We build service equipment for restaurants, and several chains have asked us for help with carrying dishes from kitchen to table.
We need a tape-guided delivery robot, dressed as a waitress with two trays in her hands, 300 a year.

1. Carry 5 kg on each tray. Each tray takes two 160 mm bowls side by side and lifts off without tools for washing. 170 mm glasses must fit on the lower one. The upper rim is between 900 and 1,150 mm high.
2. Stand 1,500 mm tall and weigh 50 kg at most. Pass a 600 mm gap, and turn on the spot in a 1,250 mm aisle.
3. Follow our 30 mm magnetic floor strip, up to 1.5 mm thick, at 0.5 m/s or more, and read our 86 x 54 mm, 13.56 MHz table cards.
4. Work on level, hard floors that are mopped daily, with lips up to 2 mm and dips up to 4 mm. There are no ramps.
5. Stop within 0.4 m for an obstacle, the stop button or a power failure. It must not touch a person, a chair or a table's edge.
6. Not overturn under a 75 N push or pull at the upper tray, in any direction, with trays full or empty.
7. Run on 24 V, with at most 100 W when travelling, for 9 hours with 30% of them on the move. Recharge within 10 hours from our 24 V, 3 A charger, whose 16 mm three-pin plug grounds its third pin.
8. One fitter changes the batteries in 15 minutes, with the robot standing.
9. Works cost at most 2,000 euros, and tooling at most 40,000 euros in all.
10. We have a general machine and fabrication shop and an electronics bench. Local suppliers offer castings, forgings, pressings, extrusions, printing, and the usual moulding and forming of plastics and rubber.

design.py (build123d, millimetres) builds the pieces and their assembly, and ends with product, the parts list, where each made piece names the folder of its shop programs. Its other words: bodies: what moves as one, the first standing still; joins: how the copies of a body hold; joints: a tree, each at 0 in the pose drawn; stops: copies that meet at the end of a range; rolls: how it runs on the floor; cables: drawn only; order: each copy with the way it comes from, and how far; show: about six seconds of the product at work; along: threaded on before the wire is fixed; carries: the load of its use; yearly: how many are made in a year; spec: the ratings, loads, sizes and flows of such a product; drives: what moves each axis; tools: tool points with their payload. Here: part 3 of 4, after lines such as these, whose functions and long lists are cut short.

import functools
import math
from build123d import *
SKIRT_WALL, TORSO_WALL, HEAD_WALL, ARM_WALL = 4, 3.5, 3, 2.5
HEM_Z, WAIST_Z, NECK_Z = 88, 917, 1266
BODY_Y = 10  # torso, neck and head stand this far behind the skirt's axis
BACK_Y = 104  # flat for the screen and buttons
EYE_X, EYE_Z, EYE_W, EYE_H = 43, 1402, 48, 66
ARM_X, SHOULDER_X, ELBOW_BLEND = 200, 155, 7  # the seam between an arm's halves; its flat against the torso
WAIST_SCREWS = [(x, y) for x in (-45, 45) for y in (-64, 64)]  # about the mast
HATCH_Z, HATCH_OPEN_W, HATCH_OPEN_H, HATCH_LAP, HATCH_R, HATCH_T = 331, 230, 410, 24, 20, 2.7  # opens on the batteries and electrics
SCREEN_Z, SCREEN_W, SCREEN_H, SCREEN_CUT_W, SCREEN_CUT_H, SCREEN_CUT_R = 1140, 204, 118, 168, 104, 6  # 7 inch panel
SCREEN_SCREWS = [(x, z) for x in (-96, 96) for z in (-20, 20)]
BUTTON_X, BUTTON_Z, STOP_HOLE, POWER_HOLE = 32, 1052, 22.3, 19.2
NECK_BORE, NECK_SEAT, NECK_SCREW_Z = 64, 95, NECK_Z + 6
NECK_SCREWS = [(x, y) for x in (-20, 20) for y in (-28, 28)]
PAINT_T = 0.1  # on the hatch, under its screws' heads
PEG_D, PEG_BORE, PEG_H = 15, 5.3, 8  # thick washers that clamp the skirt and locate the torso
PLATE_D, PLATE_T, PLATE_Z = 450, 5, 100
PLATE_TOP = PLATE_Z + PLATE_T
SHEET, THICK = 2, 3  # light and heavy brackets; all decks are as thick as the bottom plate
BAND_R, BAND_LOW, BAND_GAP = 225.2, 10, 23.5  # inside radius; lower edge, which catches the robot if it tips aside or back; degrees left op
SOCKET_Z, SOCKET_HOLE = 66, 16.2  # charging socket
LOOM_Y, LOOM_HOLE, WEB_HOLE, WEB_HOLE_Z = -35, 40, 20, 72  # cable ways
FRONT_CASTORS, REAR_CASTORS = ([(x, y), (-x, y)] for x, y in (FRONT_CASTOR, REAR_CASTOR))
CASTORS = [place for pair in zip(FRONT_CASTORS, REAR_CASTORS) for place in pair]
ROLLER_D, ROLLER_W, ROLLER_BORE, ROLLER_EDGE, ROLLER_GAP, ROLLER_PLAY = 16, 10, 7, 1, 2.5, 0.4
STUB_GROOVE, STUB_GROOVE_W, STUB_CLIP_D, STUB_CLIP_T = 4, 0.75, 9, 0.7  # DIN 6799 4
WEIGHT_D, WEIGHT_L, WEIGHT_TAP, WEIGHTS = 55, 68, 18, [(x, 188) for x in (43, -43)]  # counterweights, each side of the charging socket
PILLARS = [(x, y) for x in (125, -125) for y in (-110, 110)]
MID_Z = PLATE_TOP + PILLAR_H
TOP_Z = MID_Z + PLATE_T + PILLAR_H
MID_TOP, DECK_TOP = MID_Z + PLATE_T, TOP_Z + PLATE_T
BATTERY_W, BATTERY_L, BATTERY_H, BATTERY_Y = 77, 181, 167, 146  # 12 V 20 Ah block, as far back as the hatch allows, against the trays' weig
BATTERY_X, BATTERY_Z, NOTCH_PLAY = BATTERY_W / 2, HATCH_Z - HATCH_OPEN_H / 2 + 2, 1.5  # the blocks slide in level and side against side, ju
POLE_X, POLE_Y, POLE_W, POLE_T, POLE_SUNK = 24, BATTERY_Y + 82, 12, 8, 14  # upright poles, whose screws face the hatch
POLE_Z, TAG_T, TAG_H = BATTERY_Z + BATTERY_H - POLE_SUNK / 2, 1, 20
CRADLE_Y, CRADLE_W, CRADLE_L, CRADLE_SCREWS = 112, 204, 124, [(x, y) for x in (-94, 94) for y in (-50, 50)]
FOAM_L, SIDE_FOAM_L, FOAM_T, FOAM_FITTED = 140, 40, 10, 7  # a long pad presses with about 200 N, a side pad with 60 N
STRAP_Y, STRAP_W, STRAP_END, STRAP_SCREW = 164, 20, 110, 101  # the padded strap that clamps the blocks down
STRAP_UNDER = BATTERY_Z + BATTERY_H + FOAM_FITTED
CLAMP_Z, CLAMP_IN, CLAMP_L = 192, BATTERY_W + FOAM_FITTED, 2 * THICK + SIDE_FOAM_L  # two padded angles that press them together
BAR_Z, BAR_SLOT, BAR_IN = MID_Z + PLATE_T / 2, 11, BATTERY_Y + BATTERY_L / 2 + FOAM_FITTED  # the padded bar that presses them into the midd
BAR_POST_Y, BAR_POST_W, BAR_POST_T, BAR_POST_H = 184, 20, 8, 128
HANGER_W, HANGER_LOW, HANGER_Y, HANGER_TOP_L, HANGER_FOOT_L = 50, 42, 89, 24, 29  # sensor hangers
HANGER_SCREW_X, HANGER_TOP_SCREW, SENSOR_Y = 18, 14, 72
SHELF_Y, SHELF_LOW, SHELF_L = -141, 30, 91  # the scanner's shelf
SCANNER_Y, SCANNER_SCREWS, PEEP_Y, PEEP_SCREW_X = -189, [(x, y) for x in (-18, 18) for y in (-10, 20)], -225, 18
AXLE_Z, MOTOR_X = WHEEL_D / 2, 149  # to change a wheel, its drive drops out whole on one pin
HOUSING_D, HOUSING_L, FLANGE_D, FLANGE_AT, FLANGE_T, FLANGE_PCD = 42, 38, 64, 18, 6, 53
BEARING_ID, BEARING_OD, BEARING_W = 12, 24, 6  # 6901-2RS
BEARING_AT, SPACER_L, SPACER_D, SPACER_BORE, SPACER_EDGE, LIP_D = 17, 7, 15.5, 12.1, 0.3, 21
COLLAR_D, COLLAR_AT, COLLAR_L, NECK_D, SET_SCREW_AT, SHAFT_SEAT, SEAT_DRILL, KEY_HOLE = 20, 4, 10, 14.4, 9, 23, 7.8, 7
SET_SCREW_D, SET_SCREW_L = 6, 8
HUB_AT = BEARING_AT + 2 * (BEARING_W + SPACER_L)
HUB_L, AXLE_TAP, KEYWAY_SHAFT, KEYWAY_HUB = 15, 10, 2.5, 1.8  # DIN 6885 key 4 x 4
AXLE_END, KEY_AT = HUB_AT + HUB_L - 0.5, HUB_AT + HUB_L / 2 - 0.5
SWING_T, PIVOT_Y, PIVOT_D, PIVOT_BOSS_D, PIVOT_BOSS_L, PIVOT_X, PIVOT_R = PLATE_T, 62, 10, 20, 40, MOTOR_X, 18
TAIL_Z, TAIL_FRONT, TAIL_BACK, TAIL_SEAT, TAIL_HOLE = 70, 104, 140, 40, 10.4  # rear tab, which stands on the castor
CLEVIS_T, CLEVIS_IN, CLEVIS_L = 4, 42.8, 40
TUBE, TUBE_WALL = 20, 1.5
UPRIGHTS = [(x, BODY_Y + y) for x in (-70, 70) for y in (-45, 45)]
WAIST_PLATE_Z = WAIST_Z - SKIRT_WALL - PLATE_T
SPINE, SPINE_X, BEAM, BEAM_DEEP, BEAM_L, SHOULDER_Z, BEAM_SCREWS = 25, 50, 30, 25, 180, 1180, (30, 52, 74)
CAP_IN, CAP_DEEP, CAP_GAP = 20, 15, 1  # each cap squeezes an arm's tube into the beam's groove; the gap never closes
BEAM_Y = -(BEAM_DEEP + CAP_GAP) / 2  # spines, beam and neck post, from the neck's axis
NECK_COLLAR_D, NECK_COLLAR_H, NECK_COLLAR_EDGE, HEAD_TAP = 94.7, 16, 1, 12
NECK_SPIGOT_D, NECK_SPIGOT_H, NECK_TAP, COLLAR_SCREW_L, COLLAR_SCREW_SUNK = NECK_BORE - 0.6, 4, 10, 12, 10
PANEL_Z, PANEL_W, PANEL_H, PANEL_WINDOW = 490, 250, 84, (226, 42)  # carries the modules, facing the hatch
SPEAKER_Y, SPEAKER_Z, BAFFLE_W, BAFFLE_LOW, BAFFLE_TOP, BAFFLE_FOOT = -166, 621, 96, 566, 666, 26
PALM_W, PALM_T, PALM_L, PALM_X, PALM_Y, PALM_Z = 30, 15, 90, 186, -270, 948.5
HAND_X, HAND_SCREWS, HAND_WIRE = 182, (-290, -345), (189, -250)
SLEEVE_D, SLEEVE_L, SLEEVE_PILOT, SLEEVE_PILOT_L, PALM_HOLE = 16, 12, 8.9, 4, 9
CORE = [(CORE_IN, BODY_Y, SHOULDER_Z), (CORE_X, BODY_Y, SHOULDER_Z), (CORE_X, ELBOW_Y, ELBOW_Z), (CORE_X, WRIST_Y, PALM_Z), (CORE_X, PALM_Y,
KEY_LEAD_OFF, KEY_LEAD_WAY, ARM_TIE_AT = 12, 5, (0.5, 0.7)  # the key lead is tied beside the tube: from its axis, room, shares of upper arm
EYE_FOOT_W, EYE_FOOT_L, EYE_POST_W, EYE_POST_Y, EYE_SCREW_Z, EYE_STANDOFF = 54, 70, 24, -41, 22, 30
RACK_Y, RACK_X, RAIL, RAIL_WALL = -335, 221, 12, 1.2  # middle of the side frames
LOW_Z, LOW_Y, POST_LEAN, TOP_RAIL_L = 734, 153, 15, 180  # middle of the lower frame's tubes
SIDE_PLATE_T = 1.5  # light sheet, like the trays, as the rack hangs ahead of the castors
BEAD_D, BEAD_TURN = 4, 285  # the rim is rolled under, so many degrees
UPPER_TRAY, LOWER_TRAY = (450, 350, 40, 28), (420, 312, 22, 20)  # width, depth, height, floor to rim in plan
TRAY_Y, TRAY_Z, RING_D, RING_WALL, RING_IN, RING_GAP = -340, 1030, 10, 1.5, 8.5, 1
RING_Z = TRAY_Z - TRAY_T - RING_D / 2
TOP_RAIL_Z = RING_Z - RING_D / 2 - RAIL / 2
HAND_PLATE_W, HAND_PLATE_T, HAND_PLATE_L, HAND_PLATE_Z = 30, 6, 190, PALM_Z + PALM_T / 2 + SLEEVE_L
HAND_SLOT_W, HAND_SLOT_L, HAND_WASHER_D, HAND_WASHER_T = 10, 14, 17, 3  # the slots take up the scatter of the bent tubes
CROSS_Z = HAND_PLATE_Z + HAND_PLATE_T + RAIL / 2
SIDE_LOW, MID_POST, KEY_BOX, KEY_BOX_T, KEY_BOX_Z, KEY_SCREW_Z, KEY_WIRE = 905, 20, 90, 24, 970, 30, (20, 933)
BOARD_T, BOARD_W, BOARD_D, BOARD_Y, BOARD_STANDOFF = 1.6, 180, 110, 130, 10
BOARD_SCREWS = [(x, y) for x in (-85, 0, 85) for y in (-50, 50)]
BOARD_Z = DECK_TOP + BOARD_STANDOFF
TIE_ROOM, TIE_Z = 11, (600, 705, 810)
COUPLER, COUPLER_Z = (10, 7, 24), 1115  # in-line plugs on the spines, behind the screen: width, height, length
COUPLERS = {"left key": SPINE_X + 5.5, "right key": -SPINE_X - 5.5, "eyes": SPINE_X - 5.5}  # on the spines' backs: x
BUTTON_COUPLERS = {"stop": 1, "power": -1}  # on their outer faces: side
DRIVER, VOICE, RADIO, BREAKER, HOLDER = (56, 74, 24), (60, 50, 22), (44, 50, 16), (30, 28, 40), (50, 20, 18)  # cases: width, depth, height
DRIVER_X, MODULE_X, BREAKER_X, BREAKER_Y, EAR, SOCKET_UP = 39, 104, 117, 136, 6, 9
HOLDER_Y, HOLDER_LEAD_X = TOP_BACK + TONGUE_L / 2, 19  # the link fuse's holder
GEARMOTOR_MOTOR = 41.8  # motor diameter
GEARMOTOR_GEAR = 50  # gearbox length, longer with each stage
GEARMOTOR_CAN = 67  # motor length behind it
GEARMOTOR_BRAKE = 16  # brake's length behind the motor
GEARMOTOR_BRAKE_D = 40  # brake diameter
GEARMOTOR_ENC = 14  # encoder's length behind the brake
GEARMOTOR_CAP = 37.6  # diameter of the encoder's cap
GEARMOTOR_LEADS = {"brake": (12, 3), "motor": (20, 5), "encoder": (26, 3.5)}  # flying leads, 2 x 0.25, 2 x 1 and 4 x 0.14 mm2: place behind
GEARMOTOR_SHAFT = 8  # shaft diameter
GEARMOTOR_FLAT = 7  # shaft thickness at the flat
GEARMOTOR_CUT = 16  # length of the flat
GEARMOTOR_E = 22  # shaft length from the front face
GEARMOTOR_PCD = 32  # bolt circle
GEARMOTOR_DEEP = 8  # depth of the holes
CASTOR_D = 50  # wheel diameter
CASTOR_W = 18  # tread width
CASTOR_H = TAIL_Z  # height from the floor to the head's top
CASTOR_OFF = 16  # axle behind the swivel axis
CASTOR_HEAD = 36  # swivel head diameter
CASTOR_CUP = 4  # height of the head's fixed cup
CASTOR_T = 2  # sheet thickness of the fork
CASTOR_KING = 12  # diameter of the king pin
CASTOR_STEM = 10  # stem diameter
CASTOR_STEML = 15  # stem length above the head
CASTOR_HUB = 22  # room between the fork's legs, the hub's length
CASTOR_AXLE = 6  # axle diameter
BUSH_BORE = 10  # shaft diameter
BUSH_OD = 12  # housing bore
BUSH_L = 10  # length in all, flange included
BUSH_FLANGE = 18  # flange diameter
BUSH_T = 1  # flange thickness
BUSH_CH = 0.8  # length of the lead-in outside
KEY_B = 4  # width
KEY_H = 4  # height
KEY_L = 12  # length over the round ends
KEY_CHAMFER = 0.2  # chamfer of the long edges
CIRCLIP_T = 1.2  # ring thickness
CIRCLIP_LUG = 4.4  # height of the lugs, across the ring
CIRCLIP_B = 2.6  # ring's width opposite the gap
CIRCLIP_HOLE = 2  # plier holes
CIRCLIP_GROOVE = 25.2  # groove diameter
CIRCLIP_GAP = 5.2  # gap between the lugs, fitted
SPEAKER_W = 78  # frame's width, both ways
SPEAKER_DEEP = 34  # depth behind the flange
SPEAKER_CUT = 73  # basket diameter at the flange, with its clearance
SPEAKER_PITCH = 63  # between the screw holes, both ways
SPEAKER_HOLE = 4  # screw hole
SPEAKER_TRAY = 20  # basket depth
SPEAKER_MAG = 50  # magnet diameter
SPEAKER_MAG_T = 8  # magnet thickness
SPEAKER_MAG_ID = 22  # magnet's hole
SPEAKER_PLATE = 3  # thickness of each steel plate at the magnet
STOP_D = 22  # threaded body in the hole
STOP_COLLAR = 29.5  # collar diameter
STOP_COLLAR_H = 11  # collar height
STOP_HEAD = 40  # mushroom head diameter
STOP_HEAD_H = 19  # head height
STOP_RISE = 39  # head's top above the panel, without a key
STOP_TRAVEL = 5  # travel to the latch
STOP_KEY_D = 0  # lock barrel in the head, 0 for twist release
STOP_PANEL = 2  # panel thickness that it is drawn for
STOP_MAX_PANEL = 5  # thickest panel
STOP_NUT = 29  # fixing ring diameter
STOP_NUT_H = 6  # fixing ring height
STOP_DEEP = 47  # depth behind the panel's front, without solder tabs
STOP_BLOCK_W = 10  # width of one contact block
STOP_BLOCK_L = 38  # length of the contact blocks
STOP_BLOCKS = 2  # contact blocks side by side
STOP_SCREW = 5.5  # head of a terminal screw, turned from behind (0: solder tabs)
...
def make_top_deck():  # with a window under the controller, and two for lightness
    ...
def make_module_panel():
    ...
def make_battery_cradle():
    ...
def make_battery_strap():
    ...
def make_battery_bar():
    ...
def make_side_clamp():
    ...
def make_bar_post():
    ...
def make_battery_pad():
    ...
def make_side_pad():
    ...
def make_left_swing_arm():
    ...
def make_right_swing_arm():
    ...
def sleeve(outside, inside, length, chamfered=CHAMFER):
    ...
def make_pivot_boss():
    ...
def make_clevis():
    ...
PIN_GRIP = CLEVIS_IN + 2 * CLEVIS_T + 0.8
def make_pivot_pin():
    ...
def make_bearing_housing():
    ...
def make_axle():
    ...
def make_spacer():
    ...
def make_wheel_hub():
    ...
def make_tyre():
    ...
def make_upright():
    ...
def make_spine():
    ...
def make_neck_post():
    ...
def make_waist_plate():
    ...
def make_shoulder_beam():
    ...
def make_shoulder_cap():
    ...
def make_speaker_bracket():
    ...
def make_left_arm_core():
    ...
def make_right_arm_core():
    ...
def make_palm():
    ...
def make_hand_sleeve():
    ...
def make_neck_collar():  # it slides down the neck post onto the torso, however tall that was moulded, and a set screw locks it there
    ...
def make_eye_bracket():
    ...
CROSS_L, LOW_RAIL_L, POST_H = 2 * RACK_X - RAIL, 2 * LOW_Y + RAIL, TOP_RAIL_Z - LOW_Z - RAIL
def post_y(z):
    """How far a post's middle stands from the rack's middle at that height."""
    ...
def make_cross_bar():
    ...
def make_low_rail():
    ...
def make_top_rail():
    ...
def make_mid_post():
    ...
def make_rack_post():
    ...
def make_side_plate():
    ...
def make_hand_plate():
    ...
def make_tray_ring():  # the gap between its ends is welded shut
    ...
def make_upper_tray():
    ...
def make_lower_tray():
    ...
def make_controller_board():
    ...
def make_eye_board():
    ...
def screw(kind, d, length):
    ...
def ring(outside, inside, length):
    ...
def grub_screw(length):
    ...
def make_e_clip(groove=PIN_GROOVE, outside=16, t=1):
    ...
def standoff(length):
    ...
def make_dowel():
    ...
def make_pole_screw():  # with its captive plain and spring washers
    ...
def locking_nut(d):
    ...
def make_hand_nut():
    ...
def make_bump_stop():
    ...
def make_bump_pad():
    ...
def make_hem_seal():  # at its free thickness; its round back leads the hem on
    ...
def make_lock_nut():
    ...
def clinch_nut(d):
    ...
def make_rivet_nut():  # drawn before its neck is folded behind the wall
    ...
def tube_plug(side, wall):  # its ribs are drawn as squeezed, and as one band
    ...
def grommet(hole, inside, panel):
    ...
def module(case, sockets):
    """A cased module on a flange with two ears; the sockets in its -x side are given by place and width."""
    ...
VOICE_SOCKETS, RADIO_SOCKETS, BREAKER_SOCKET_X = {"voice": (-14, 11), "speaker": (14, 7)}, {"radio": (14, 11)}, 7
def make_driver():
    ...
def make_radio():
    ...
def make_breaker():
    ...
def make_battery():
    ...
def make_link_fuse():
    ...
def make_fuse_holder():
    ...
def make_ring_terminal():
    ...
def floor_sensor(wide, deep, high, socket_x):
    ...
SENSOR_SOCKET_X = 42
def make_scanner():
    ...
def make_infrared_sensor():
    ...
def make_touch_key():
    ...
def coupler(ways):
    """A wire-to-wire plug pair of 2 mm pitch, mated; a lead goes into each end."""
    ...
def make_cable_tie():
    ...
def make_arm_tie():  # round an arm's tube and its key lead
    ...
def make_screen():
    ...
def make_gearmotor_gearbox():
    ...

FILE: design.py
def make_gearmotor_motor():
    end = -GEARMOTOR_GEAR - GEARMOTOR_CAN
    with BuildPart() as motor:
        with Locations((0, 0, end + GEARMOTOR_CAN / 2)):
            Cylinder(GEARMOTOR_MOTOR / 2, GEARMOTOR_CAN)
        fillet(motor.edges().group_by(Axis.Z)[0], GEARMOTOR_MOTOR * 0.03)
        with Locations((0, 0, end + GEARMOTOR_CAN * 0.45)):
            Cylinder(GEARMOTOR_MOTOR / 2 + 0.08, GEARMOTOR_CAN * 0.6)  # flux ring rolled round the can
        with Locations((0, 0, end)):
            Cylinder(GEARMOTOR_BRAKE_D / 2, GEARMOTOR_BRAKE, align=DOWN)
            Cylinder(GEARMOTOR_CAP / 2, GEARMOTOR_BRAKE + GEARMOTOR_ENC, align=DOWN)  # encoder under its cap
        for behind, d in GEARMOTOR_LEADS.values():
            add(bore((0, -GEARMOTOR_BRAKE_D / 2, end - behind), (0, 1, 0), d + 0.4, 7), mode=Mode.SUBTRACT)  # a flying lead leaves here
    return motor.part


def make_gearmotor_shaft():
    with BuildPart() as shaft:
        with Locations((0, 0, (GEARMOTOR_E - GEARMOTOR_DEEP) / 2)):
            Cylinder(GEARMOTOR_SHAFT / 2, GEARMOTOR_E + GEARMOTOR_DEEP)
        chamfer(shaft.edges().group_by(Axis.Z)[-1], 0.4)
        with Locations((GEARMOTOR_FLAT, 0, GEARMOTOR_E - GEARMOTOR_CUT / 2)):
            Box(GEARMOTOR_SHAFT, GEARMOTOR_SHAFT, GEARMOTOR_CUT, mode=Mode.SUBTRACT)  # the flat
    return shaft.part


def make_castor_plate():  # the swivel's fixed cup, with its stem
    with BuildPart() as head:
        Cylinder(CASTOR_HEAD / 2, CASTOR_CUP, align=DOWN)
        fillet(head.edges().sort_by(Axis.Z)[-1], CASTOR_CUP * 0.5)
        Cylinder(CASTOR_KING / 2, CASTOR_CUP + CASTOR_T + 2.4, align=DOWN)
        with Locations((0, 0, -CASTOR_CUP - CASTOR_T - 0.4)):
            Cylinder(CASTOR_KING / 2 + 2.5, 2, align=DOWN)  # the king pin's riveted end, under the fork
        Cylinder(CASTOR_STEM / 2, CASTOR_STEML, align=UP)
        chamfer(head.edges().sort_by(Axis.Z)[-1], 1)
    return head.part

def make_castor_fork():
    top, axle = -CASTOR_CUP - 0.2, CASTOR_D / 2 - CASTOR_H
    with BuildPart() as fork:
        with BuildSketch(Plane.XY.offset(top)):
            Circle(CASTOR_HEAD / 2)
            Rectangle(CASTOR_HEAD * 0.7, CASTOR_HUB + 2 * CASTOR_T)
        extrude(amount=-CASTOR_T)
        for s in (-1, 1):  # the legs trail back to the axle
            with BuildSketch(Plane.XZ.offset(s * (CASTOR_HUB + CASTOR_T) / 2)):
                with Locations((0, top - CASTOR_T / 2)):
                    Rectangle(CASTOR_HEAD * 0.7, CASTOR_T)
                with Locations((CASTOR_OFF, axle)):
                    Circle(CASTOR_AXLE * 1.3)
                make_hull()
            extrude(amount=CASTOR_T / 2, both=True)
        with Locations(Location((CASTOR_OFF, 0, axle), (90, 0, 0))):
            Cylinder(CASTOR_AXLE * 0.85, CASTOR_HUB + 2 * CASTOR_T + CASTOR_AXLE * 0.8)  # axle heads
            Cylinder(CASTOR_AXLE * 0.85, CASTOR_HUB, mode=Mode.SUBTRACT)
            Cylinder(CASTOR_AXLE / 2, CASTOR_HUB)
        Cylinder(CASTOR_KING / 2 + 0.1, 2 * (CASTOR_CUP + CASTOR_T + 0.2), mode=Mode.SUBTRACT)
    return fork.part


def make_castor_wheel():
    with BuildPart() as wheel:
        with Locations(Location((CASTOR_OFF, 0, CASTOR_D / 2 - CASTOR_H), (90, 0, 0))):
            Cylinder(CASTOR_D / 2, CASTOR_W)
            fillet(wheel.edges().filter_by(GeomType.CIRCLE), CASTOR_W * 0.2)
            Cylinder(CASTOR_D * 0.37, CASTOR_W, mode=Mode.SUBTRACT)
            Cylinder(CASTOR_D * 0.37, CASTOR_W * 0.5)  # the wheel's web, set in from the tread
            Cylinder(CASTOR_AXLE * 1.15, CASTOR_HUB - 0.4)
            Cylinder(CASTOR_AXLE / 2 + 0.1, CASTOR_HUB, mode=Mode.SUBTRACT)
    return wheel.part


def make_bush():
    with BuildPart() as bush:
        with Locations((0, 0, BUSH_T - BUSH_L)):
            Cylinder(BUSH_OD / 2, BUSH_L, align=(Align.CENTER, Align.CENTER, Align.MIN))
        chamfer(bush.edges().filter_by(GeomType.CIRCLE).sort_by(Axis.Z)[0], BUSH_CH, BUSH_CH * math.tan(math.radians(30)), reference=bush.faces().filter_by(GeomType.CYLINDER)[0])
        Cylinder(BUSH_FLANGE / 2, BUSH_T, align=(Align.CENTER, Align.CENTER, Align.MIN))
        Cylinder(BUSH_BORE / 2, 3 * BUSH_L, mode=Mode.SUBTRACT)
        rims = bush.edges().filter_by(GeomType.CIRCLE)
        chamfer(rims.group_by(Axis.Z)[-1].sort_by(SortBy.RADIUS)[0], 0.3 * BUSH_T)
        fillet(rims.group_by(Axis.Z)[-1].sort_by(SortBy.RADIUS)[-1], 0.2 * BUSH_T)
    return bush.part


def make_key():
    with BuildPart() as key:
        with BuildSketch():
            SlotOverall(KEY_L, KEY_B)
        extrude(amount=KEY_H)
        chamfer(key.faces().sort_by(Axis.Z)[0].edges() + key.faces().sort_by(Axis.Z)[-1].edges(), KEY_CHAMFER)
    return key.part


def make_circlip():
    outer = CIRCLIP_GROOVE / 2  # it presses on the groove's floor
    reach, across = outer - CIRCLIP_LUG + CIRCLIP_HOLE, CIRCLIP_GAP / 2 + CIRCLIP_HOLE  # a plier hole from the middle of the ring, and of the gap
    turn = math.asin(across / reach)
    with BuildPart() as ring:
        with BuildSketch() as flat:
            Circle(outer + CIRCLIP_B)
            with Locations((0, -0.2 * CIRCLIP_B)):
                Circle(outer - 0.8 * CIRCLIP_B, mode=Mode.SUBTRACT)  # off centre: the ring thins towards its lugs
            with Locations(Location((0, 0, 0), (0, 0, math.degrees(turn)))):
                with Locations((-CIRCLIP_GAP / 4, -outer)):
                    Rectangle(2 * CIRCLIP_HOLE + CIRCLIP_GAP / 2, 2 * CIRCLIP_LUG)
            mirror(about=Plane.YZ)
            Circle(outer, mode=Mode.INTERSECT)
            Rectangle(CIRCLIP_GAP, 2 * outer, align=(Align.CENTER, Align.MAX), mode=Mode.SUBTRACT)
            fillet(flat.vertices(), 0.2 * CIRCLIP_B)
            with Locations(*[(side * across, -reach * math.cos(turn)) for side in (-1, 1)]):
                Circle(CIRCLIP_HOLE / 2, mode=Mode.SUBTRACT)  # for the pliers
        extrude(amount=CIRCLIP_T)
    return ring.part


def make_speaker_frame():
    a, b = SPEAKER_CUT / 2 - 1.5, min(SPEAKER_MAG / 2 + 3, SPEAKER_CUT / 2 - 2)
    with BuildPart() as frame:
        with BuildSketch(Plane.XZ):  # 0.8 mm sheet, pressed to a bowl
            with BuildLine():
                Polyline((0, -SPEAKER_TRAY), (b, -SPEAKER_TRAY), (a + 0.9, 0), (a + 0.9, 0.8), (a, 0.8), (b - 0.9, -SPEAKER_TRAY + 0.8), (0, -SPEAKER_TRAY + 0.8), close=True)
            make_face()
        revolve(axis=Axis.Z)
        with PolarLocations((a + b) / 2, 4):
            with Locations((0, 0, -SPEAKER_TRAY * 0.48)):
                Box(12, SPEAKER_CUT * 0.42, SPEAKER_TRAY * 0.5, mode=Mode.SUBTRACT)  # windows behind the cone
        with BuildSketch():
            with BuildSketch(mode=Mode.PRIVATE) as rounds:
                Circle(SPEAKER_W / 2)
                with GridLocations(SPEAKER_PITCH, SPEAKER_PITCH, 2, 2):
                    Circle(SPEAKER_HOLE)
            make_hull(rounds.sketch.edges())
            Circle(a, mode=Mode.SUBTRACT)
            with GridLocations(SPEAKER_PITCH, SPEAKER_PITCH, 2, 2):
                Circle(SPEAKER_HOLE / 2, mode=Mode.SUBTRACT)
        extrude(amount=0.8)
        with Locations((0, 0, -SPEAKER_TRAY), (0, 0, -SPEAKER_TRAY - SPEAKER_PLATE - SPEAKER_MAG_T)):
            Cylinder(SPEAKER_MAG / 2 - 1, SPEAKER_PLATE, align=(Align.CENTER, Align.CENTER, Align.MAX))
        with Locations((0, 0, -SPEAKER_TRAY)):
            Cylinder(SPEAKER_MAG_ID / 2 - 2, SPEAKER_DEEP - SPEAKER_TRAY, align=(Align.CENTER, Align.CENTER, Align.MAX))  # the pole
    return frame.part


def make_speaker_magnet():
    with BuildPart() as magnet:
        with Locations((0, 0, -SPEAKER_TRAY - SPEAKER_PLATE)):
            Cylinder(SPEAKER_MAG / 2, SPEAKER_MAG_T, align=(Align.CENTER, Align.CENTER, Align.MAX))
            Cylinder(SPEAKER_MAG_ID / 2, SPEAKER_MAG_T, align=(Align.CENTER, Align.CENTER, Align.MAX), mode=Mode.SUBTRACT)
        chamfer(magnet.edges().filter_by(GeomType.CIRCLE), 0.5)
    return magnet.part


def make_speaker_cone():
    a, c, low, roll = SPEAKER_CUT / 2 - 1.5, SPEAKER_MAG_ID / 2 - 1.4, -SPEAKER_TRAY + 2.5, 0.08 * SPEAKER_W
    with BuildPart() as cone:
        with BuildSketch(Plane.XZ):  # edge, half-round roll, cone and dust cap: one curve drawn twice, 0.4 mm apart
            with BuildLine():
                for z in (0.8, 1.2):
                    Line((a + 1.5, z), (a - 0.5, z))
                    ThreePointArc((a - 0.5, z), (a - 0.5 - roll / 2, z + 0.35 * roll), (a - 0.5 - roll, z))
                    Line((a - 0.5 - roll, z), (c, low + z))
                    ThreePointArc((c, low + z), (c / 2, low + z + 0.26 * c), (0, low + z + 0.35 * c))
                Line((a + 1.5, 0.8), (a + 1.5, 1.2))
                Line((0, low + 0.35 * c + 0.8), (0, low + 0.35 * c + 1.2))
            make_face()
        revolve(axis=Axis.Z)
        with BuildSketch(Plane.XY.offset(0.8)):  # the card ring that holds the edge down
            Circle(SPEAKER_W / 2 - 0.5)
            Circle(a + 0.5, mode=Mode.SUBTRACT)
            with GridLocations(SPEAKER_PITCH, SPEAKER_PITCH, 2, 2):
                Circle(SPEAKER_HOLE, mode=Mode.SUBTRACT)
        extrude(amount=1.2)
    return cone.part


def make_speaker_terminals():
    inner = SPEAKER_MAG / 2 - 0.9
    long = min(SPEAKER_CUT / 2 - 0.8, SPEAKER_MAG / 2 + 8) - inner  # so that the tags pass the cut-out
    with BuildPart() as terminals:
        with Locations((0, -inner, -SPEAKER_TRAY)):
            Box(10, 2.8, 1, align=(Align.CENTER, Align.MAX, Align.MAX))  # fibre board under the bowl's floor
        with Locations((-3, -inner, -SPEAKER_TRAY - 1), (3, -inner, -SPEAKER_TRAY - 1)):
            Box(2.4, long, 0.5, align=(Align.CENTER, Align.MAX, Align.MAX))
    return terminals.part


def make_stop_body():
    with BuildPart() as body:
        Cylinder(STOP_COLLAR / 2, STOP_COLLAR_H, align=(Align.CENTER, Align.CENTER, Align.MIN))
        fillet(body.edges().group_by(Axis.Z)[-1], 1.2)
        Cylinder(STOP_D / 2, STOP_MAX_PANEL + STOP_NUT_H + 2, rotation=(180, 0, 0), align=(Align.CENTER, Align.CENTER, Align.MIN))
        with Locations((0, 0, STOP_COLLAR_H)):
            Cylinder(0.41 * STOP_D + 0.15, 2 * STOP_TRAVEL + 2, mode=Mode.SUBTRACT)  # the head's stem slides here
    return body.part


def make_stop_head():
    with BuildPart() as head:
        with Locations((0, 0, STOP_RISE - STOP_HEAD_H / 2)):
            Cylinder(STOP_HEAD / 2, STOP_HEAD_H)
        fillet(head.edges().group_by(Axis.Z)[-1], 0.5 * STOP_HEAD_H)
        fillet(head.edges().group_by(Axis.Z)[0], 1.5)
        with Locations((0, 0, STOP_COLLAR_H - 0.8)):
            Cylinder(0.41 * STOP_D, STOP_RISE - STOP_COLLAR_H - 2, align=(Align.CENTER, Align.CENTER, Align.MIN))
        if STOP_KEY_D:
            with Locations((0, 0, STOP_RISE - 1)):
                Cylinder(STOP_KEY_D / 2, 5, align=(Align.CENTER, Align.CENTER, Align.MIN))
            with Locations((0, 0, STOP_RISE + 4)):
                Box(2, 0.55 * STOP_KEY_D, 6, mode=Mode.SUBTRACT)  # keyway
        else:
            with BuildSketch(Plane.XY.offset(STOP_RISE)):  # arrows that show the way to turn
                for a in (0, 120, 240):
                    SlotArc(CenterArc((0, 0), 0.19 * STOP_HEAD, a, 60), 0.035 * STOP_HEAD)
                    with Locations(Location((0.19 * STOP_HEAD * math.cos(math.radians(a)), 0.19 * STOP_HEAD * math.sin(math.radians(a)), 0), (0, 0, a + 30))):
                        RegularPolygon(0.07 * STOP_HEAD, 3)
            extrude(amount=-0.7, mode=Mode.SUBTRACT)
    return head.part


def make_stop_nut():
    with BuildPart() as nut:
        with Locations((0, 0, -STOP_PANEL - STOP_NUT_H / 2)):
            Cylinder(STOP_NUT / 2, STOP_NUT_H)
            with PolarLocations(STOP_NUT / 2, 12):
                Cylinder(0.05 * STOP_NUT, STOP_NUT_H, mode=Mode.SUBTRACT)
            Cylinder(STOP_D / 2, STOP_NUT_H, mode=Mode.SUBTRACT)
    return nut.part


def make_stop_contacts():
    top = -STOP_MAX_PANEL - STOP_NUT_H - 2
    with BuildPart() as contacts:
        with Locations((0, 0, top - 3)):
            Box(STOP_COLLAR, STOP_COLLAR, 6)  # coupling on the body's end
        fillet(contacts.edges().filter_by(Axis.Z), 2)
        with Locations((0, 0, (top - 6 - STOP_DEEP) / 2)):
            with GridLocations(STOP_BLOCK_W, 0, STOP_BLOCKS, 1):
                Box(STOP_BLOCK_W - 0.3, STOP_BLOCK_L, STOP_DEEP + top - 6)
        if STOP_SCREW:
            with GridLocations(STOP_BLOCK_W, STOP_BLOCK_L, STOP_BLOCKS, 2):
                with Locations((0, 0, 8 - STOP_DEEP)):
                    Box(4.5, 12, 4.5, mode=Mode.SUBTRACT)  # the wire goes in at the block's end
            with GridLocations(STOP_BLOCK_W, STOP_BLOCK_L - 10, STOP_BLOCKS, 2):
                with Locations((0, 0, -STOP_DEEP)):
                    Cylinder(STOP_SCREW / 2 + 0.5, 6, mode=Mode.SUBTRACT)
                with Locations((0, 0, 2.2 - STOP_DEEP)):
                    Cylinder(STOP_SCREW / 2, 2.4)  # terminal screw, sunk
                with Locations((0, 0, 1 - STOP_DEEP)):
                    Box(STOP_SCREW, 1, 1.6, mode=Mode.SUBTRACT)
        else:
            with Locations((0, 0, -STOP_DEEP - STOP_TERM_L / 2)):
                with GridLocations(STOP_BLOCK_W, STOP_BLOCK_L - 1.6 * STOP_TERM_W, STOP_BLOCKS, 2):
                    Box(STOP_TERM_W, STOP_TERM_T, STOP_TERM_L)
    return contacts.part


def make_power_body():
    with BuildPart() as body:
        with Locations((0, 0, POWER_HEAD_H / 2)):
            Cylinder(POWER_HEAD / 2, POWER_HEAD_H)
        chamfer(body.edges().sort_by(Axis.Z)[-1], 0.8)
        with Locations((0, 0, -POWER_THREAD_L / 2)):
            Cylinder(POWER_BARREL / 2, POWER_THREAD_L)
        with Locations((0, 0, -POWER_DEPTH / 2)):
            Cylinder(POWER_BARREL / 2 - 1, POWER_DEPTH)  # plastic switch block
        with Locations(*[(x, y, -POWER_DEPTH - POWER_TAB_L / 2) for x, y in POWER_TABS]):
            Box(0.5, 2.2 if POWER_BARREL < 14 else 2.8, POWER_TAB_L)
        with Locations(*[Location((x, y, -POWER_DEPTH - POWER_TAB_L + 2), (0, 90, 0)) for x, y in POWER_TABS]):
            Cylinder(0.6, 1, mode=Mode.SUBTRACT)
        for ring in POWER_RING:  # light ring round the button
            with Locations((0, 0, POWER_HEAD_H)):
                Cylinder(ring / 2, 0.5, mode=Mode.SUBTRACT)
        with Locations((0, 0, POWER_HEAD_H - 2.6 - POWER_TRAVEL)):
            Cylinder(POWER_BUTTON / 2 + 0.1, 9, align=(Align.CENTER, Align.CENTER, Align.MIN), mode=Mode.SUBTRACT)
    return body.part


def make_power_button():
    with BuildPart() as button:
        with Locations((0, 0, POWER_HEAD_H - 2.5)):
            Cylinder(POWER_BUTTON / 2, 2.5 + POWER_RAISE, align=(Align.CENTER, Align.CENTER, Align.MIN))
        fillet(button.edges().sort_by(Axis.Z)[-1], 0.25)
    return button.part


def make_power_nut():
    with BuildPart() as nut:
        with BuildSketch(Plane.XY.offset(-POWER_PANEL)):
            RegularPolygon(POWER_NUT / 2, 6, major_radius=False)
            Circle(POWER_BARREL / 2 + 0.04, mode=Mode.SUBTRACT)
        extrude(amount=-3)
    return nut.part


def make_socket_shell():
    with BuildPart() as shell:
        with BuildSketch(Plane.XY.offset(-SOCKET_BACK)):
            Circle(SOCKET_REAR / 2)
        extrude(amount=SOCKET_BACK)
        with BuildSketch(Plane.XY.offset(-SOCKET_FT)):
            Circle(SOCKET_FLANGE / 2)
        extrude(amount=SOCKET_FT)
        with BuildSketch():
            Circle(SOCKET_THREAD / 2)
        extrude(amount=SOCKET_FRONT)
        chamfer(shell.faces().sort_by(Axis.Z)[-1].edges(), 0.4)
        Cylinder(SOCKET_INSIDE / 2, 3 * SOCKET_L, mode=Mode.SUBTRACT)
        with Locations((0, SOCKET_INSIDE / 2, 0)):  # the slot for the plug's key
            Box(2.2, 1.2, SOCKET_FRONT + 1, align=(Align.CENTER, Align.CENTER, Align.MIN), mode=Mode.SUBTRACT)
    return shell.part


def make_socket_insert():
    with BuildPart() as insert:
        with Locations((0, 0, -SOCKET_BACK)):
            Cylinder(SOCKET_INSIDE / 2 - 0.03, SOCKET_BACK + 1, align=(Align.CENTER, Align.CENTER, Align.MIN))
        with PolarLocations(SOCKET_PC / 2, SOCKET_RING, start_angle=90 + 180 / SOCKET_RING):
            Cylinder(SOCKET_PIND / 2 + 0.03, 3 * SOCKET_L, mode=Mode.SUBTRACT)
        if SOCKET_MID:
            Cylinder(SOCKET_PIND / 2 + 0.03, 3 * SOCKET_L, mode=Mode.SUBTRACT)
    return insert.part


def make_socket_pins():
    with BuildPart() as pins:
        with BuildSketch(Plane.XY.offset(-SOCKET_BACK - SOCKET_CUP)) as ends:
            with PolarLocations(SOCKET_PC / 2, SOCKET_RING, start_angle=90 + 180 / SOCKET_RING):
                Circle(SOCKET_PIND / 2)
            if SOCKET_MID:
                Circle(SOCKET_PIND / 2)
        extrude(amount=SOCKET_L - 2)
        chamfer(pins.faces().group_by(Axis.Z)[-1].edges(), 0.2 * SOCKET_PIND)
        with BuildSketch(Plane.XY.offset(-SOCKET_BACK - SOCKET_CUP)):  # hollow ends for the solder
            with PolarLocations(SOCKET_PC / 2, SOCKET_RING, start_angle=90 + 180 / SOCKET_RING):
                Circle(0.32 * SOCKET_PIND)
            if SOCKET_MID:
                Circle(0.32 * SOCKET_PIND)
        extrude(amount=SOCKET_CUP - 0.5, mode=Mode.SUBTRACT)
    return pins.part


def make_socket_nut():
    with BuildPart() as nut:
        with BuildSketch(Plane.XY.offset(2)):
            RegularPolygon(SOCKET_NUT / 2, 6, major_radius=False)
            Circle(SOCKET_THREAD / 2 + 0.04, mode=Mode.SUBTRACT)
        extrude(amount=SOCKET_NUTT)
    return nut.part


# ======== Places
SIDES = (1, -1)  # the robot's left is +x
X, Y, Z = Vector(1, 0, 0), Vector(0, 1, 0), Vector(0, 0, 1)
BODY = Pos(0, BODY_Y, 0)
BACK = BODY_Y + BACK_Y
COLLAR_TOP = NECK_Z + NECK_COLLAR_H
EYE_POST_FACE = BODY_Y + EYE_POST_Y - THICK / 2
EYE_BOARD_Y = EYE_POST_FACE - EYE_STANDOFF
RACK_OUT = RACK_X + RAIL / 2
POST_Z = (LOW_Z + TOP_RAIL_Z) / 2
SOCKET_Y = math.sqrt(BAND_R ** 2 - (SOCKET_FLANGE / 2) ** 2)
CORNERS = [(x, y) for x in (1, -1) for y in (1, -1)]
POLES = [s * BATTERY_X + k * POLE_X for s in SIDES for k in (1, -1)]  # from the string's plus to its minus
HANDS = [(s * HAND_X, y) for s in SIDES for y in HAND_SCREWS]
PANEL_FACE, SPINE_FACE, BAR_FACE = UPRIGHTS[-1][1] + TUBE / 2 + THICK, BODY_Y + BEAM_Y + SPINE / 2, BAR_POST_Y + BAR_POST_T / 2
RAIL_ENDS = [(s * RACK_X, k, length, z) for length, z in ((LOW_RAIL_L, LOW_Z), (TOP_RAIL_L, TOP_RAIL_Z)) for s in SIDES for k in (1, -1)]


def on_axle(side, along=0):
    """z runs outward along a drive's axle, and x points to the floor."""
    return Location(Plane((side * (MOTOR_X + along), 0, AXLE_Z), x_dir=-Z, z_dir=side * X))


def on_pivot(side, x, way=1):
    return Location(Plane((side * x, PIVOT_Y, AXLE_Z), x_dir=Z, z_dir=side * way * X))


def on_back(x, z, y=BACK):
    return Location(Plane((x, y, z), x_dir=-X, z_dir=Y))


def on_front(x, y, z):
    return Location(Plane((x, y, z), x_dir=X, z_dir=-Y))


def on_castor(x, y):
    return Location((x, y, CASTOR_H), (0, 0, 90))


def on_rollers(along=0):
    """z runs along each roller's pin, and x points to the floor."""
    return [Location(Plane(point + way * along, x_dir=-Z, z_dir=way)) for point, way, _ in roller_seats()]


def on_panel(x):
    """A module's ears stand upright, and its sockets look down."""
    return Location(Plane((x, PANEL_FACE, PANEL_Z), x_dir=Z, z_dir=Y))


def on_spine(name):
    """A coupler stands upright, with the mast's lead in its lower end."""
    if name in COUPLERS:
        return on_back(COUPLERS[name], COUPLER_Z, SPINE_FACE)
    side = BUTTON_COUPLERS[name]
    return Location(Plane((side * (SPINE_X + SPINE / 2), BODY_Y + BEAM_Y, COUPLER_Z), x_dir=side * Y, z_dir=side * X))


def on_shoulder(side, way):
    return Location(Plane((0, BODY_Y, SHOULDER_Z), x_dir=side * X, z_dir=way))


def on_core(side):
    """The ties on an arm's tube: z runs along it, and x points inward."""
    corners = [Vector(side * x, y, z) for x, y, z in CORE[1:]]
    return [Location(Plane(a + (b - a) * share, x_dir=-side * X, z_dir=b - a)) for a, b, share in zip(corners, corners[1:], ARM_TIE_AT)]


def bolt_circle(pcd):
    return [Pos(x * pcd / 2 * cos(45), y * pcd / 2 * sin(45)) for x, y in CORNERS]


def from_above(places, z):
    return [Pos(x, y, z) for x, y in places]


def from_below(places, z):
    return [facing((x, y, z), -Z) for x, y in places]


if __name__ == "__main__":
    stool, pillar, upright, spine, clevis = make_castor_stool(), make_pillar(), make_upright(), make_spine(), make_clevis()
    castor_plate, castor_fork, castor_wheel = make_castor_plate(), make_castor_fork(), make_castor_wheel()
    gearbox, motor, shaft = make_gearmotor_gearbox(), make_gearmotor_motor(), make_gearmotor_shaft()
    housing, axle, spacer, hub, tyre = make_bearing_housing(), make_axle(), make_spacer(), make_wheel_hub(), make_tyre()
    inner_ring, outer_ring = ring(15.8, BEARING_ID, BEARING_W), ring(BEARING_OD, 16.4, BEARING_W)
    boss, bush, pin, dowel = make_pivot_boss(), make_bush(), make_pivot_pin(), make_dowel()
    hanger, battery, driver, palm, hand_sleeve = make_sensor_hanger(), make_battery(), make_driver(), make_palm(), make_hand_sleeve()
    cross_bar, low_rail, top_rail, rack_post, mid_post = make_cross_bar(), make_low_rail(), make_top_rail(), make_rack_post(), make_mid_post()
    side_plate, hand_plate, touch_key, tie = make_side_plate(), make_hand_plate(), make_touch_key(), make_cable_tie()
    pillar_nut, lock_nut, rivet_nut, terminal = locking_nut(8), make_lock_nut(), make_rivet_nut(), make_ring_terminal()
    bump_stop, bump_pad = make_bump_stop(), make_bump_pad()
    lug, roller_pin, roller, weight = make_roller_lug(), make_roller_pin(), make_anti_tip_roller(), make_counterweight()
    roller_clip = make_e_clip(STUB_GROOVE, STUB_CLIP_D, STUB_CLIP_T)
    battery_pad, side_clamp, side_pad, pole_screw = make_battery_pad(), make_side_clamp(), make_side_pad(), make_pole_screw()
    bar_post, cap, arm_bush, arm_tie, key_coupler = make_bar_post(), make_shoulder_cap(), make_arm_bush(), make_arm_tie(), coupler(3)
    peg, hand_washer, hand_nut = sleeve(PEG_D, PEG_BORE, PEG_H), ring(HAND_WASHER_D, 6.4, HAND_WASHER_T), make_hand_nut()
    rail_plug, post_plug = tube_plug(RAIL, RAIL_WALL), tube_plug(MID_POST, TUBE_WALL)
    circlip, key, set_screw, e_clip, washer = make_circlip(), make_key(), grub_screw(SET_SCREW_L), make_e_clip(), ring(16, 4.3, 1.2)
    deck_grommet, web_grommet = grommet(LOOM_HOLE, 32, PLATE_T), grommet(WEB_HOLE, 15, SHEET)
    board_standoff, eye_standoff = standoff(BOARD_STANDOFF), standoff(EYE_STANDOFF)
    m3, m4_short, m4, m4_long, m5 = screw("ISO7045", 3, 6), *(screw("ISO7380", 4, length) for length in (6, 8, 16)), screw("ISO4762", 5, 12)
    bearing_places = [on_axle(s, BEARING_AT + k * (BEARING_W + SPACER_L)) for s in SIDES for k in (0, 1)]
    speaker_place, socket_place = on_front(0, SPEAKER_Y + SHEET + 0.8, SPEAKER_Z), on_back(0, SOCKET_Z, SOCKET_Y)
    stop_place, power_place = on_back(BUTTON_X, BUTTON_Z), on_back(-BUTTON_X, BUTTON_Z)
    board_screws = [(x, BOARD_Y + y) for x, y in BOARD_SCREWS]
    assembly = Compound(children=[
        Pos(0, 0, PLATE_Z) * make_bottom_plate(),  # Bottom plate-1
        make_band(),  # Band-1
        make_hem_seal(),  # Hem seal-1
        make_nose(),  # Nose-1
        *[facing(point + SHEET * way, way) * m4_short for point, way in nose_screw_seats()],  # Nose screw
        *[facing(point - SHEET * way, -way) * clinch_nut(4) for point, way in nose_screw_seats()],  # Nose nut
        *[p * stool for p in from_above(FRONT_CASTORS, CASTOR_H)],  # Castor stool
        *[on_castor(x, y) * castor_plate for x, y in CASTORS],  # Castor plate
        *[on_castor(x, y) * castor_fork for x, y in CASTORS],  # Castor fork
        *[on_castor(x, y) * castor_wheel for x, y in CASTORS],  # Castor wheel
        *[Location(Plane(point + way * PLATE_T / 2, x_dir=inward, z_dir=inward.cross(Z))) * lug for point, way, inward in roller_seats()],  # Roller lug
        *[p * roller_pin for p in on_rollers()],  # Roller pin
        *[p * roller for p in on_rollers(STUB_SEAT + ROLLER_PLAY / 2)],  # Anti-tip roller
        *[p * roller_clip for p in on_rollers(STUB_GRIP)],  # Roller clip
        *[p * weight for p in from_above(WEIGHTS, PLATE_Z)],  # Counterweight
        *[p * screw("ISO4762", 8, 20) for p in from_above(WEIGHTS, PLATE_TOP)],  # Counterweight screw, thread lock
        *[Pos(s * PIVOT_X, PIVOT_Y) * clevis for s in SIDES],  # Clevis
        *[p * dowel for p in from_above(DOWELS, PLATE_Z - CLEVIS_T)],  # Clevis dowel
        make_left_swing_arm(),  # Left swing arm-1
        make_right_swing_arm(),  # Right swing arm-1
        *[on_pivot(s, PIVOT_X - PIVOT_BOSS_L / 2) * boss for s in SIDES],  # Pivot boss
        *[on_pivot(s, PIVOT_X + k * PIVOT_BOSS_L / 2, k) * bush for s in SIDES for k in (-1, 1)],  # Pivot bush
        *[on_pivot(s, PIVOT_X - CLEVIS_IN / 2 - CLEVIS_T) * pin for s in SIDES],  # Pivot pin
        *[on_pivot(s, PIVOT_X - CLEVIS_IN / 2 - CLEVIS_T + PIN_GRIP) * e_clip for s in SIDES],  # Pivot clip
        *[p * bump_stop for p in from_above(BUMPS, PLATE_Z)],  # Bump stop
        *[p * bump_pad for p in from_above(BUMPS, PLATE_Z)],  # Bump pad
        *[p * lock_nut for p in from_above(REAR_CASTORS, TAIL_Z + SWING_T)],  # Lock nut
        *[on_axle(s) * housing for s in SIDES],  # Bearing housing
        *[on_axle(s, FLANGE_AT - SWING_T) * p * Rot(180, 0, 0) * m5 for s in SIDES for p in bolt_circle(FLANGE_PCD)],  # Housing screw
        *[on_axle(s) * gearbox for s in SIDES],  # Gearbox
        *[on_axle(s) * Rot(0, 0, 90 - 90 * s) * motor for s in SIDES],  # Motor
        *[on_axle(s) * shaft for s in SIDES],  # Gearbox shaft
        *[on_axle(s, HOUSING_L) * p * screw("ISO4762", 4, 45) for s in SIDES for p in bolt_circle(GEARMOTOR_PCD)],  # Motor screw
        *[p * inner_ring for p in bearing_places],  # Bearing inner ring
        *[p * outer_ring for p in bearing_places],  # Bearing outer ring
        *[p * Pos(0, 0, BEARING_W) * spacer for p in bearing_places],  # Spacer
        *[on_axle(s, BEARING_AT - CIRCLIP_T) * circlip for s in SIDES],  # Circlip
        *[on_axle(s) * axle for s in SIDES],  # Axle
        *[on_axle(s, SET_SCREW_AT) * facing((GEARMOTOR_FLAT - GEARMOTOR_SHAFT / 2 + SET_SCREW_L, 0, 0), X) * set_screw for s in SIDES],  # Set screw
        *[on_axle(s, KEY_AT) * Location(Plane((BEARING_ID / 2 - KEYWAY_SHAFT, 0, 0), x_dir=Z, z_dir=X)) * key for s in SIDES],  # Key
        *[on_axle(s, HUB_AT) * hub for s in SIDES],  # Wheel hub
        *[on_axle(s, HUB_AT) * tyre for s in SIDES],  # Tyre
        *[on_axle(s, HUB_AT + HUB_L) * washer for s in SIDES],  # Wheel washer
        *[on_axle(s, HUB_AT + HUB_L + 1.2) * screw("ISO4762", 4, 10) for s in SIDES],  # Wheel screw
        *[Location((0, -s * HANGER_Y, 0), (0, 0, 90 * s)) * hanger for s in SIDES],  # Sensor hanger
        Location((0, SHELF_Y, 0), (0, 0, -90)) * make_scanner_shelf(),  # Scanner shelf-1
        *[p * m4_short for p in from_below(hanger_screws(), PLATE_Z - SHEET)],  # Hanger screw
        *[facing((0, y - SHEET / 2, WEB_HOLE_Z), Y) * web_grommet for y in (-HANGER_Y, HANGER_Y, SHELF_Y)],  # Web grommet
        Pos(0, -SENSOR_Y, HANGER_LOW) * floor_sensor(160, 25, 17, SENSOR_SOCKET_X),  # Guide sensor-1
        Pos(0, SENSOR_Y, HANGER_LOW) * floor_sensor(104, 46, 16, -SENSOR_SOCKET_X),  # Card reader-1

        *[p * m4 for p in from_above([(x * HANGER_SCREW_X, -s * SENSOR_Y) for s in SIDES for x in SIDES], HANGER_LOW + SHEET)],  # Sensor screw
        Pos(0, SCANNER_Y, SHELF_LOW + SHEET) * make_scanner(),  # Laser scanner-1
        *[p * m4 for p in from_below([(x, SCANNER_Y + y) for x, y in SCANNER_SCREWS], SHELF_LOW)],  # Scanner screw
        Pos(0, PEEP_Y, SHELF_LOW) * make_infrared_sensor(),  # Infrared sensor-1
        *[p * screw("ISO7045", 3, 8) for p in from_below([(s * PEEP_SCREW_X, PEEP_Y) for s in SIDES], SHELF_LOW - 3)],  # Infrared screw
        *[Pos(s * PEEP_SCREW_X, PEEP_Y, SHELF_LOW + SHEET) * clinch_nut(3) for s in SIDES],  # Infrared nut
        socket_place * make_socket_shell(),  # Charging socket-1
        socket_place * make_socket_insert(),  # Charging socket insert-1
        socket_place * make_socket_pins(),  # Charging socket pins-1
        socket_place * Pos(0, 0, BAND_R - SOCKET_Y) * make_socket_nut(),  # Charging socket nut-1
        *[Pos(0, y, z) * deck_grommet for y, z in ((LOOM_Y, PLATE_Z), (LOOM_Y, MID_Z), (LOOM_Y, TOP_Z), (BODY_Y, WAIST_PLATE_Z))],  # Deck grommet
        *[Pos(x, y, z) * pillar for z in (PLATE_TOP, MID_TOP) for x, y in PILLARS],  # Pillar
        *[p * pillar_nut for p in from_below(PILLARS, PLATE_Z)],  # Pillar nut
        Pos(0, CRADLE_Y, PLATE_TOP) * make_battery_cradle(),  # Battery cradle-1
        *[p * m4_short for p in from_above([(x, CRADLE_Y + y) for x, y in CRADLE_SCREWS], PLATE_TOP + SHEET)],  # Cradle screw
        *[Pos(s * BATTERY_X, BATTERY_Y, BATTERY_Z) * battery for s in SIDES],  # Battery
        Pos(0, HOLDER_Y, DECK_TOP) * make_fuse_holder(),  # Fuse holder-1
        Pos(0, HOLDER_Y, DECK_TOP + HOLDER[2]) * make_link_fuse(),  # Link fuse-1
        *[on_back(x, POLE_Z, POLE_Y) * terminal for x in POLES],  # Ring terminal
        *[on_back(x, POLE_Z, POLE_Y + TAG_T) * pole_screw for x in POLES],  # Pole screw
        *[p * bar_post for p in from_above(BAR_POSTS, PLATE_Z)],  # Bar post
        on_back(0, BAR_Z, BAR_FACE) * make_battery_bar(),  # Battery bar-1
        on_back(0, BAR_Z, BAR_IN - FOAM_T) * battery_pad,  # Battery pad-1
        Pos(0, STRAP_Y, STRAP_UNDER - FOAM_T) * battery_pad,  # Battery pad-2
        *[on_back(0, CLAMP_Z, BAR_FACE) * Rot(0, 0, 90 + 90 * s) * side_clamp for s in SIDES],  # Side clamp
        *[Location(Plane((s * CLAMP_IN, BAR_FACE + CLAMP_L - SIDE_FOAM_L / 2, CLAMP_Z), x_dir=Y, z_dir=-s * X)) * side_pad for s in SIDES],  # Side pad
        *[on_back(s * STRAP_SCREW, z, BAR_FACE + THICK) * m5 for z in (BAR_Z, CLAMP_Z) for s in SIDES],  # Bar screw
        Pos(0, 0, MID_Z) * make_middle_deck(),  # Middle deck-1
        Pos(0, STRAP_Y, MID_TOP) * make_battery_strap(),  # Battery strap-1
        *[p * m5 for p in from_above(STRAP_SCREWS, MID_TOP + THICK)],  # Strap screw
        Pos(0, 0, TOP_Z) * make_top_deck(),  # Top deck-1
        *[p * screw("ISO4762", 8, 16) for p in from_above(PILLARS, DECK_TOP)],  # Mast screw
        *[p * board_standoff for p in from_above(board_screws, DECK_TOP)],  # Board standoff
        Pos(0, BOARD_Y, BOARD_Z) * make_controller_board(),  # Controller board-1
        *[p * m3 for p in from_above(board_screws, BOARD_Z + BOARD_T)],  # Board screw
        Pos(BREAKER_X, BREAKER_Y, DECK_TOP) * make_breaker(),  # Main breaker-1
        *[p * m4 for p in from_above(TOP_TAPS[4], DECK_TOP + SHEET)],  # Module screw
        *[p * upright for p in from_above(UPRIGHTS, DECK_TOP)],  # Upright
        on_front(0, PANEL_FACE, PANEL_Z) * make_module_panel(),  # Module panel-1
        *[on_panel(s * DRIVER_X) * driver for s in SIDES],  # Motor driver
        *[on_back(x, PANEL_Z + z, PANEL_FACE + SHEET) * m4 for x, z in DRIVER_SCREWS],  # Driver screw
        on_panel(MODULE_X) * module(VOICE, VOICE_SOCKETS),  # Voice player-1
        on_panel(-MODULE_X) * make_radio(),  # Radio-1
        *[on_back(x, PANEL_Z + z, PANEL_FACE + SHEET) * m4 for x, z in MODULE_SCREWS],  # Module screw
        *[Pos(*UPRIGHTS[-1], z) * tie for z in TIE_Z],  # Cable tie
        BODY * Pos(0, 0, WAIST_PLATE_Z) * make_waist_plate(),  # Waist plate-1
        *[BODY * Pos(s * SPINE_X, BEAM_Y, WAIST_PLATE_Z + PLATE_T) * spine for s in SIDES],  # Spine
        *[on_spine(name) * key_coupler for name in ("left key", "right key")],  # Key coupler
        on_spine("eyes") * coupler(2),  # Eye coupler-1
        on_spine("stop") * coupler(4),  # Stop coupler-1
        on_spine("power") * coupler(5),  # Power coupler-1
        on_shoulder(1, Y) * make_shoulder_beam(),  # Shoulder beam-1
        *[on_shoulder(s, -Y) * cap for s in SIDES],  # Shoulder cap
        BODY * Pos(0, BEAM_Y, SHOULDER_Z + BEAM / 2) * make_neck_post(),  # Neck post-1
        Location((0, UPRIGHTS[0][1] - TUBE / 2, 0), (0, 0, -90)) * make_speaker_bracket(),  # Speaker bracket-1
        speaker_place * make_speaker_frame(),  # Speaker frame-1
        speaker_place * make_speaker_magnet(),  # Speaker magnet-1
        speaker_place * make_speaker_cone(),  # Speaker cone-1
        speaker_place * make_speaker_terminals(),  # Speaker terminals-1
        *[speaker_place * facing((x * SPEAKER_PITCH / 2, y * SPEAKER_PITCH / 2, 0), -Z) * m3 for x, y in CORNERS],  # Speaker screw
        *[on_front(x * SPEAKER_PITCH / 2, SPEAKER_Y, SPEAKER_Z + z * SPEAKER_PITCH / 2) * clinch_nut(3) for x, z in CORNERS],  # Speaker nut
        make_skirt(),  # Skirt-1
        *[BODY * p * peg for p in from_above(WAIST_SCREWS, WAIST_Z)],  # Waist washer
        *[BODY * p * screw("ISO4762", 5, 20) for p in from_above(WAIST_SCREWS, WAIST_Z + PEG_H)],  # Waist screw
        make_hatch(),  # Hatch-1
        *[facing(point + (RIVNUT_HT + HATCH_T + PAINT_T) * way, way) * m4_long for point, way in hatch_seats()],  # Hatch screw
        *[facing(point, way) * rivet_nut for point, way in hatch_seats()],  # Hatch nut
        BODY * make_torso(),  # Torso-1
        on_back(0, SCREEN_Z) * make_screen(),  # Touch screen-1
        *[on_back(x, SCREEN_Z + z, BACK + 4) * m4_long for x, z in SCREEN_SCREWS],  # Screen screw
        *[on_back(x, SCREEN_Z + z) * rivet_nut for x, z in SCREEN_SCREWS],  # Screen nut
        stop_place * make_stop_body(),  # Stop button-1
        stop_place * make_stop_head(),  # Stop button head-1
        stop_place * Pos(0, 0, STOP_PANEL - TORSO_WALL) * make_stop_nut(),  # Stop button nut-1
        stop_place * make_stop_contacts(),  # Stop button contacts-1
        power_place * make_power_body(),  # Power button-1
        power_place * make_power_button(),  # Power button cap-1
        power_place * Pos(0, 0, POWER_PANEL - TORSO_WALL) * make_power_nut(),  # Power button nut-1
        make_left_arm_core(),  # Left arm core-1
        make_right_arm_core(),  # Right arm core-1
        *[Location((s * PALM_X, PALM_Y, PALM_Z), (0, 90 - 90 * s, 0)) * palm for s in SIDES],  # Palm
        make_left_inner_arm(),  # Left inner arm-1
        make_left_outer_arm(),  # Left outer arm-1
        make_right_inner_arm(),  # Right inner arm-1
        make_right_outer_arm(),  # Right outer arm-1
        make_left_seam_strip(),  # Left seam strip-1
        make_right_seam_strip(),  # Right seam strip-1
        *[Location(Plane((s * (SHOULDER_X + ARM_WALL), BODY_Y, SHOULDER_Z), x_dir=-Z, z_dir=s * X)) * arm_bush for s in SIDES],  # Arm bush
        *[p * arm_tie for s in SIDES for p in on_core(s)],  # Arm tie
        *[facing((s * x, BODY_Y + CAP_GAP / 2 + CAP_DEEP, SHOULDER_Z), Y) * screw("ISO4762", 6, 35) for s in SIDES for x in BEAM_SCREWS],  # Shoulder screw
        *[facing((s * HAND_X, y, PALM_Z + k * PALM_T / 2), k * Z) * hand_sleeve for k in (1, -1) for s in SIDES for y in HAND_SCREWS],  # Hand sleeve
        *[p * screw("ISO7380", 6, 55) for p in from_below(HANDS, PALM_Z - PALM_T / 2 - SLEEVE_L)],  # Hand screw
        *[p * hand_washer for p in from_above(HANDS, HAND_PLATE_Z + HAND_PLATE_T)],  # Hand washer
        *[p * hand_nut for p in from_above(HANDS, HAND_PLATE_Z + HAND_PLATE_T + HAND_WASHER_T)],  # Hand nut
        *[on_front(s * RACK_X, RACK_Y + LOW_RAIL_L / 2, LOW_Z) * low_rail for s in SIDES],  # Low rail
        *[on_front(s * RACK_X, RACK_Y + TOP_RAIL_L / 2, TOP_RAIL_Z) * top_rail for s in SIDES],  # Top rail
        *[Pos(s * RACK_X, RACK_Y - k * post_y(POST_Z), POST_Z) * Rot(0, 0, 90 * k) * Rot(0, POST_LEAN, 0) * rack_post for s in SIDES for k in (1, -1)],  # Rack post
        *[Location((-CROSS_L / 2, RACK_Y - k * y, z), (0, 90, 0)) * cross_bar for y, z in ((LOW_Y, LOW_Z), (post_y(CROSS_Z), CROSS_Z)) for k in (1, -1)],  # Cross bar
        *[Location(Plane((s * (RACK_OUT - SIDE_PLATE_T / 2), RACK_Y, 0), x_dir=Y, z_dir=X)) * side_plate for s in SIDES],  # Side plate
        *[Pos(s * (RACK_OUT + MID_POST / 2), RACK_Y, LOW_Z - RAIL / 2) * mid_post for s in SIDES],  # Mid post
        *[on_front(x, RACK_Y - k * length / 2, z) * Rot(0, 90 - 90 * k, 0) * rail_plug for x, k, length, z in RAIL_ENDS],  # Rail plug
        *[Location((s * (RACK_OUT + MID_POST / 2), RACK_Y, LOW_Z - RAIL / 2), (180, 0, 0)) * post_plug for s in SIDES],  # Post plug
        *[Pos(s * HAND_X, RACK_Y, HAND_PLATE_Z) * hand_plate for s in SIDES],  # Hand plate
        Pos(0, TRAY_Y, RING_Z) * make_tray_ring(),  # Tray ring-1
        *[Location(Plane((s * RACK_OUT, RACK_Y, KEY_BOX_Z), x_dir=s * Y, z_dir=s * X)) * touch_key for s in SIDES],  # Touch key
        *[facing((s * (RACK_OUT - SIDE_PLATE_T), RACK_Y, KEY_BOX_Z + k * KEY_SCREW_Z), -s * X) * m4 for s in SIDES for k in (1, -1)],  # Touch key screw
        Pos(0, TRAY_Y, TRAY_Z - UPPER_TRAY[2]) * make_upper_tray(),  # Upper tray-1
        Pos(0, RACK_Y, LOW_Z + RAIL / 2 + BEAD_D - LOWER_TRAY[2]) * make_lower_tray(),  # Lower tray-1
        BODY * Pos(0, 0, NECK_Z) * make_neck_collar(),  # Neck collar-1
        BODY * on_front(0, BEAM_Y - TUBE / 2 - COLLAR_SCREW_L, NECK_SCREW_Z) * grub_screw(COLLAR_SCREW_L),  # Collar screw-1
        BODY * Location((0, 0, COLLAR_TOP), (0, 0, -90)) * make_eye_bracket(),  # Eye bracket-1
        *[BODY * p * screw("ISO4762", 4, 10) for p in from_above(NECK_SCREWS, COLLAR_TOP + THICK)],  # Neck screw
        BODY * make_head(),  # Head-1
        *[BODY * facing(point, way) * screw("ISO7380", 4, 10) for point, way in head_screw_seats()],  # Head screw
        *[on_front(0, EYE_POST_FACE, EYE_Z + s * EYE_SCREW_Z) * eye_standoff for s in SIDES],  # Eye standoff
        *[on_back(0, EYE_Z + s * EYE_SCREW_Z, EYE_POST_FACE + THICK) * clinch_nut(3) for s in SIDES],  # Eye nut
        on_front(0, EYE_BOARD_Y, EYE_Z) * make_eye_board(),  # Eye board-1
        *[on_front(0, EYE_BOARD_Y - BOARD_T, EYE_Z + s * EYE_SCREW_Z) * m3 for s in SIDES],  # Eye screw
        BODY * make_visor_tape(),  # Visor tape-1
        BODY * make_visor(),  # Visor-1
        BODY * make_left_eye(),  # Left eye-1
        BODY * make_right_eye(),  # Right eye-1
        BODY * make_left_pupil(),  # Left pupil-1
        BODY * make_right_pupil(),  # Right pupil-1
        BODY * make_scarf(),  # Scarf-1
    ])


# ======== The product
def copies(name, *numbers):
    """copies("Pin", 1, 2) is Pin-1 and Pin-2."""
    return [f"{name}-{n}" for n in numbers]


def every(name, count):
    return copies(name, *range(1, count + 1))


def nth(name, k, each=1):
    """The copies of the k-th set, counted from 0."""
    return copies(name, *range(k * each + 1, (k + 1) * each + 1))


def put(names, way=None, travel=40, **more):
    step = {"put": [names] if isinstance(names, str) else names, **more}
    return step if way is None else {**step, "from": list(way), "travel": travel}


def thread(male, d, pitch, start, end):
    return {"male": male, "d": d, "pitch": pitch, "from": list(start), "to": list(end)}


def tapped_m4(places, deep):
    return [thread(False, 4, 0.7, (x, y, 0), (x, y, deep)) for x, y in places]


def made(material, finish, *names):
    return {name: {"folder": name.lower().replace(" ", "_").replace("-", "_"), "material": material, "finish": finish} for name in names}


def unit(bought, material, finish, grams, **more):
    return {"bought": bought, "material": material, "finish": finish, "grams": grams, **more}


def standard(bought, *names):
    return {name: {"bought": bought} for name in names}


def brass_standoff(length, grams):
    return unit(f"male-female hexagon standoff M3 x {length} + 6, 5.5 across flats, brass", "brass", "brass", grams,
                threads=[thread(True, 3, 0.5, (0, 0, -0.75), (0, 0, -6)), thread(False, 3, 0.5, (0, 0, length), (0, 0, length - 6))])


S235, STAINLESS, WHITE, GREY = "mild steel S235", "stainless steel 304", "#f3f3ef paint", "#d9dad2 paint"
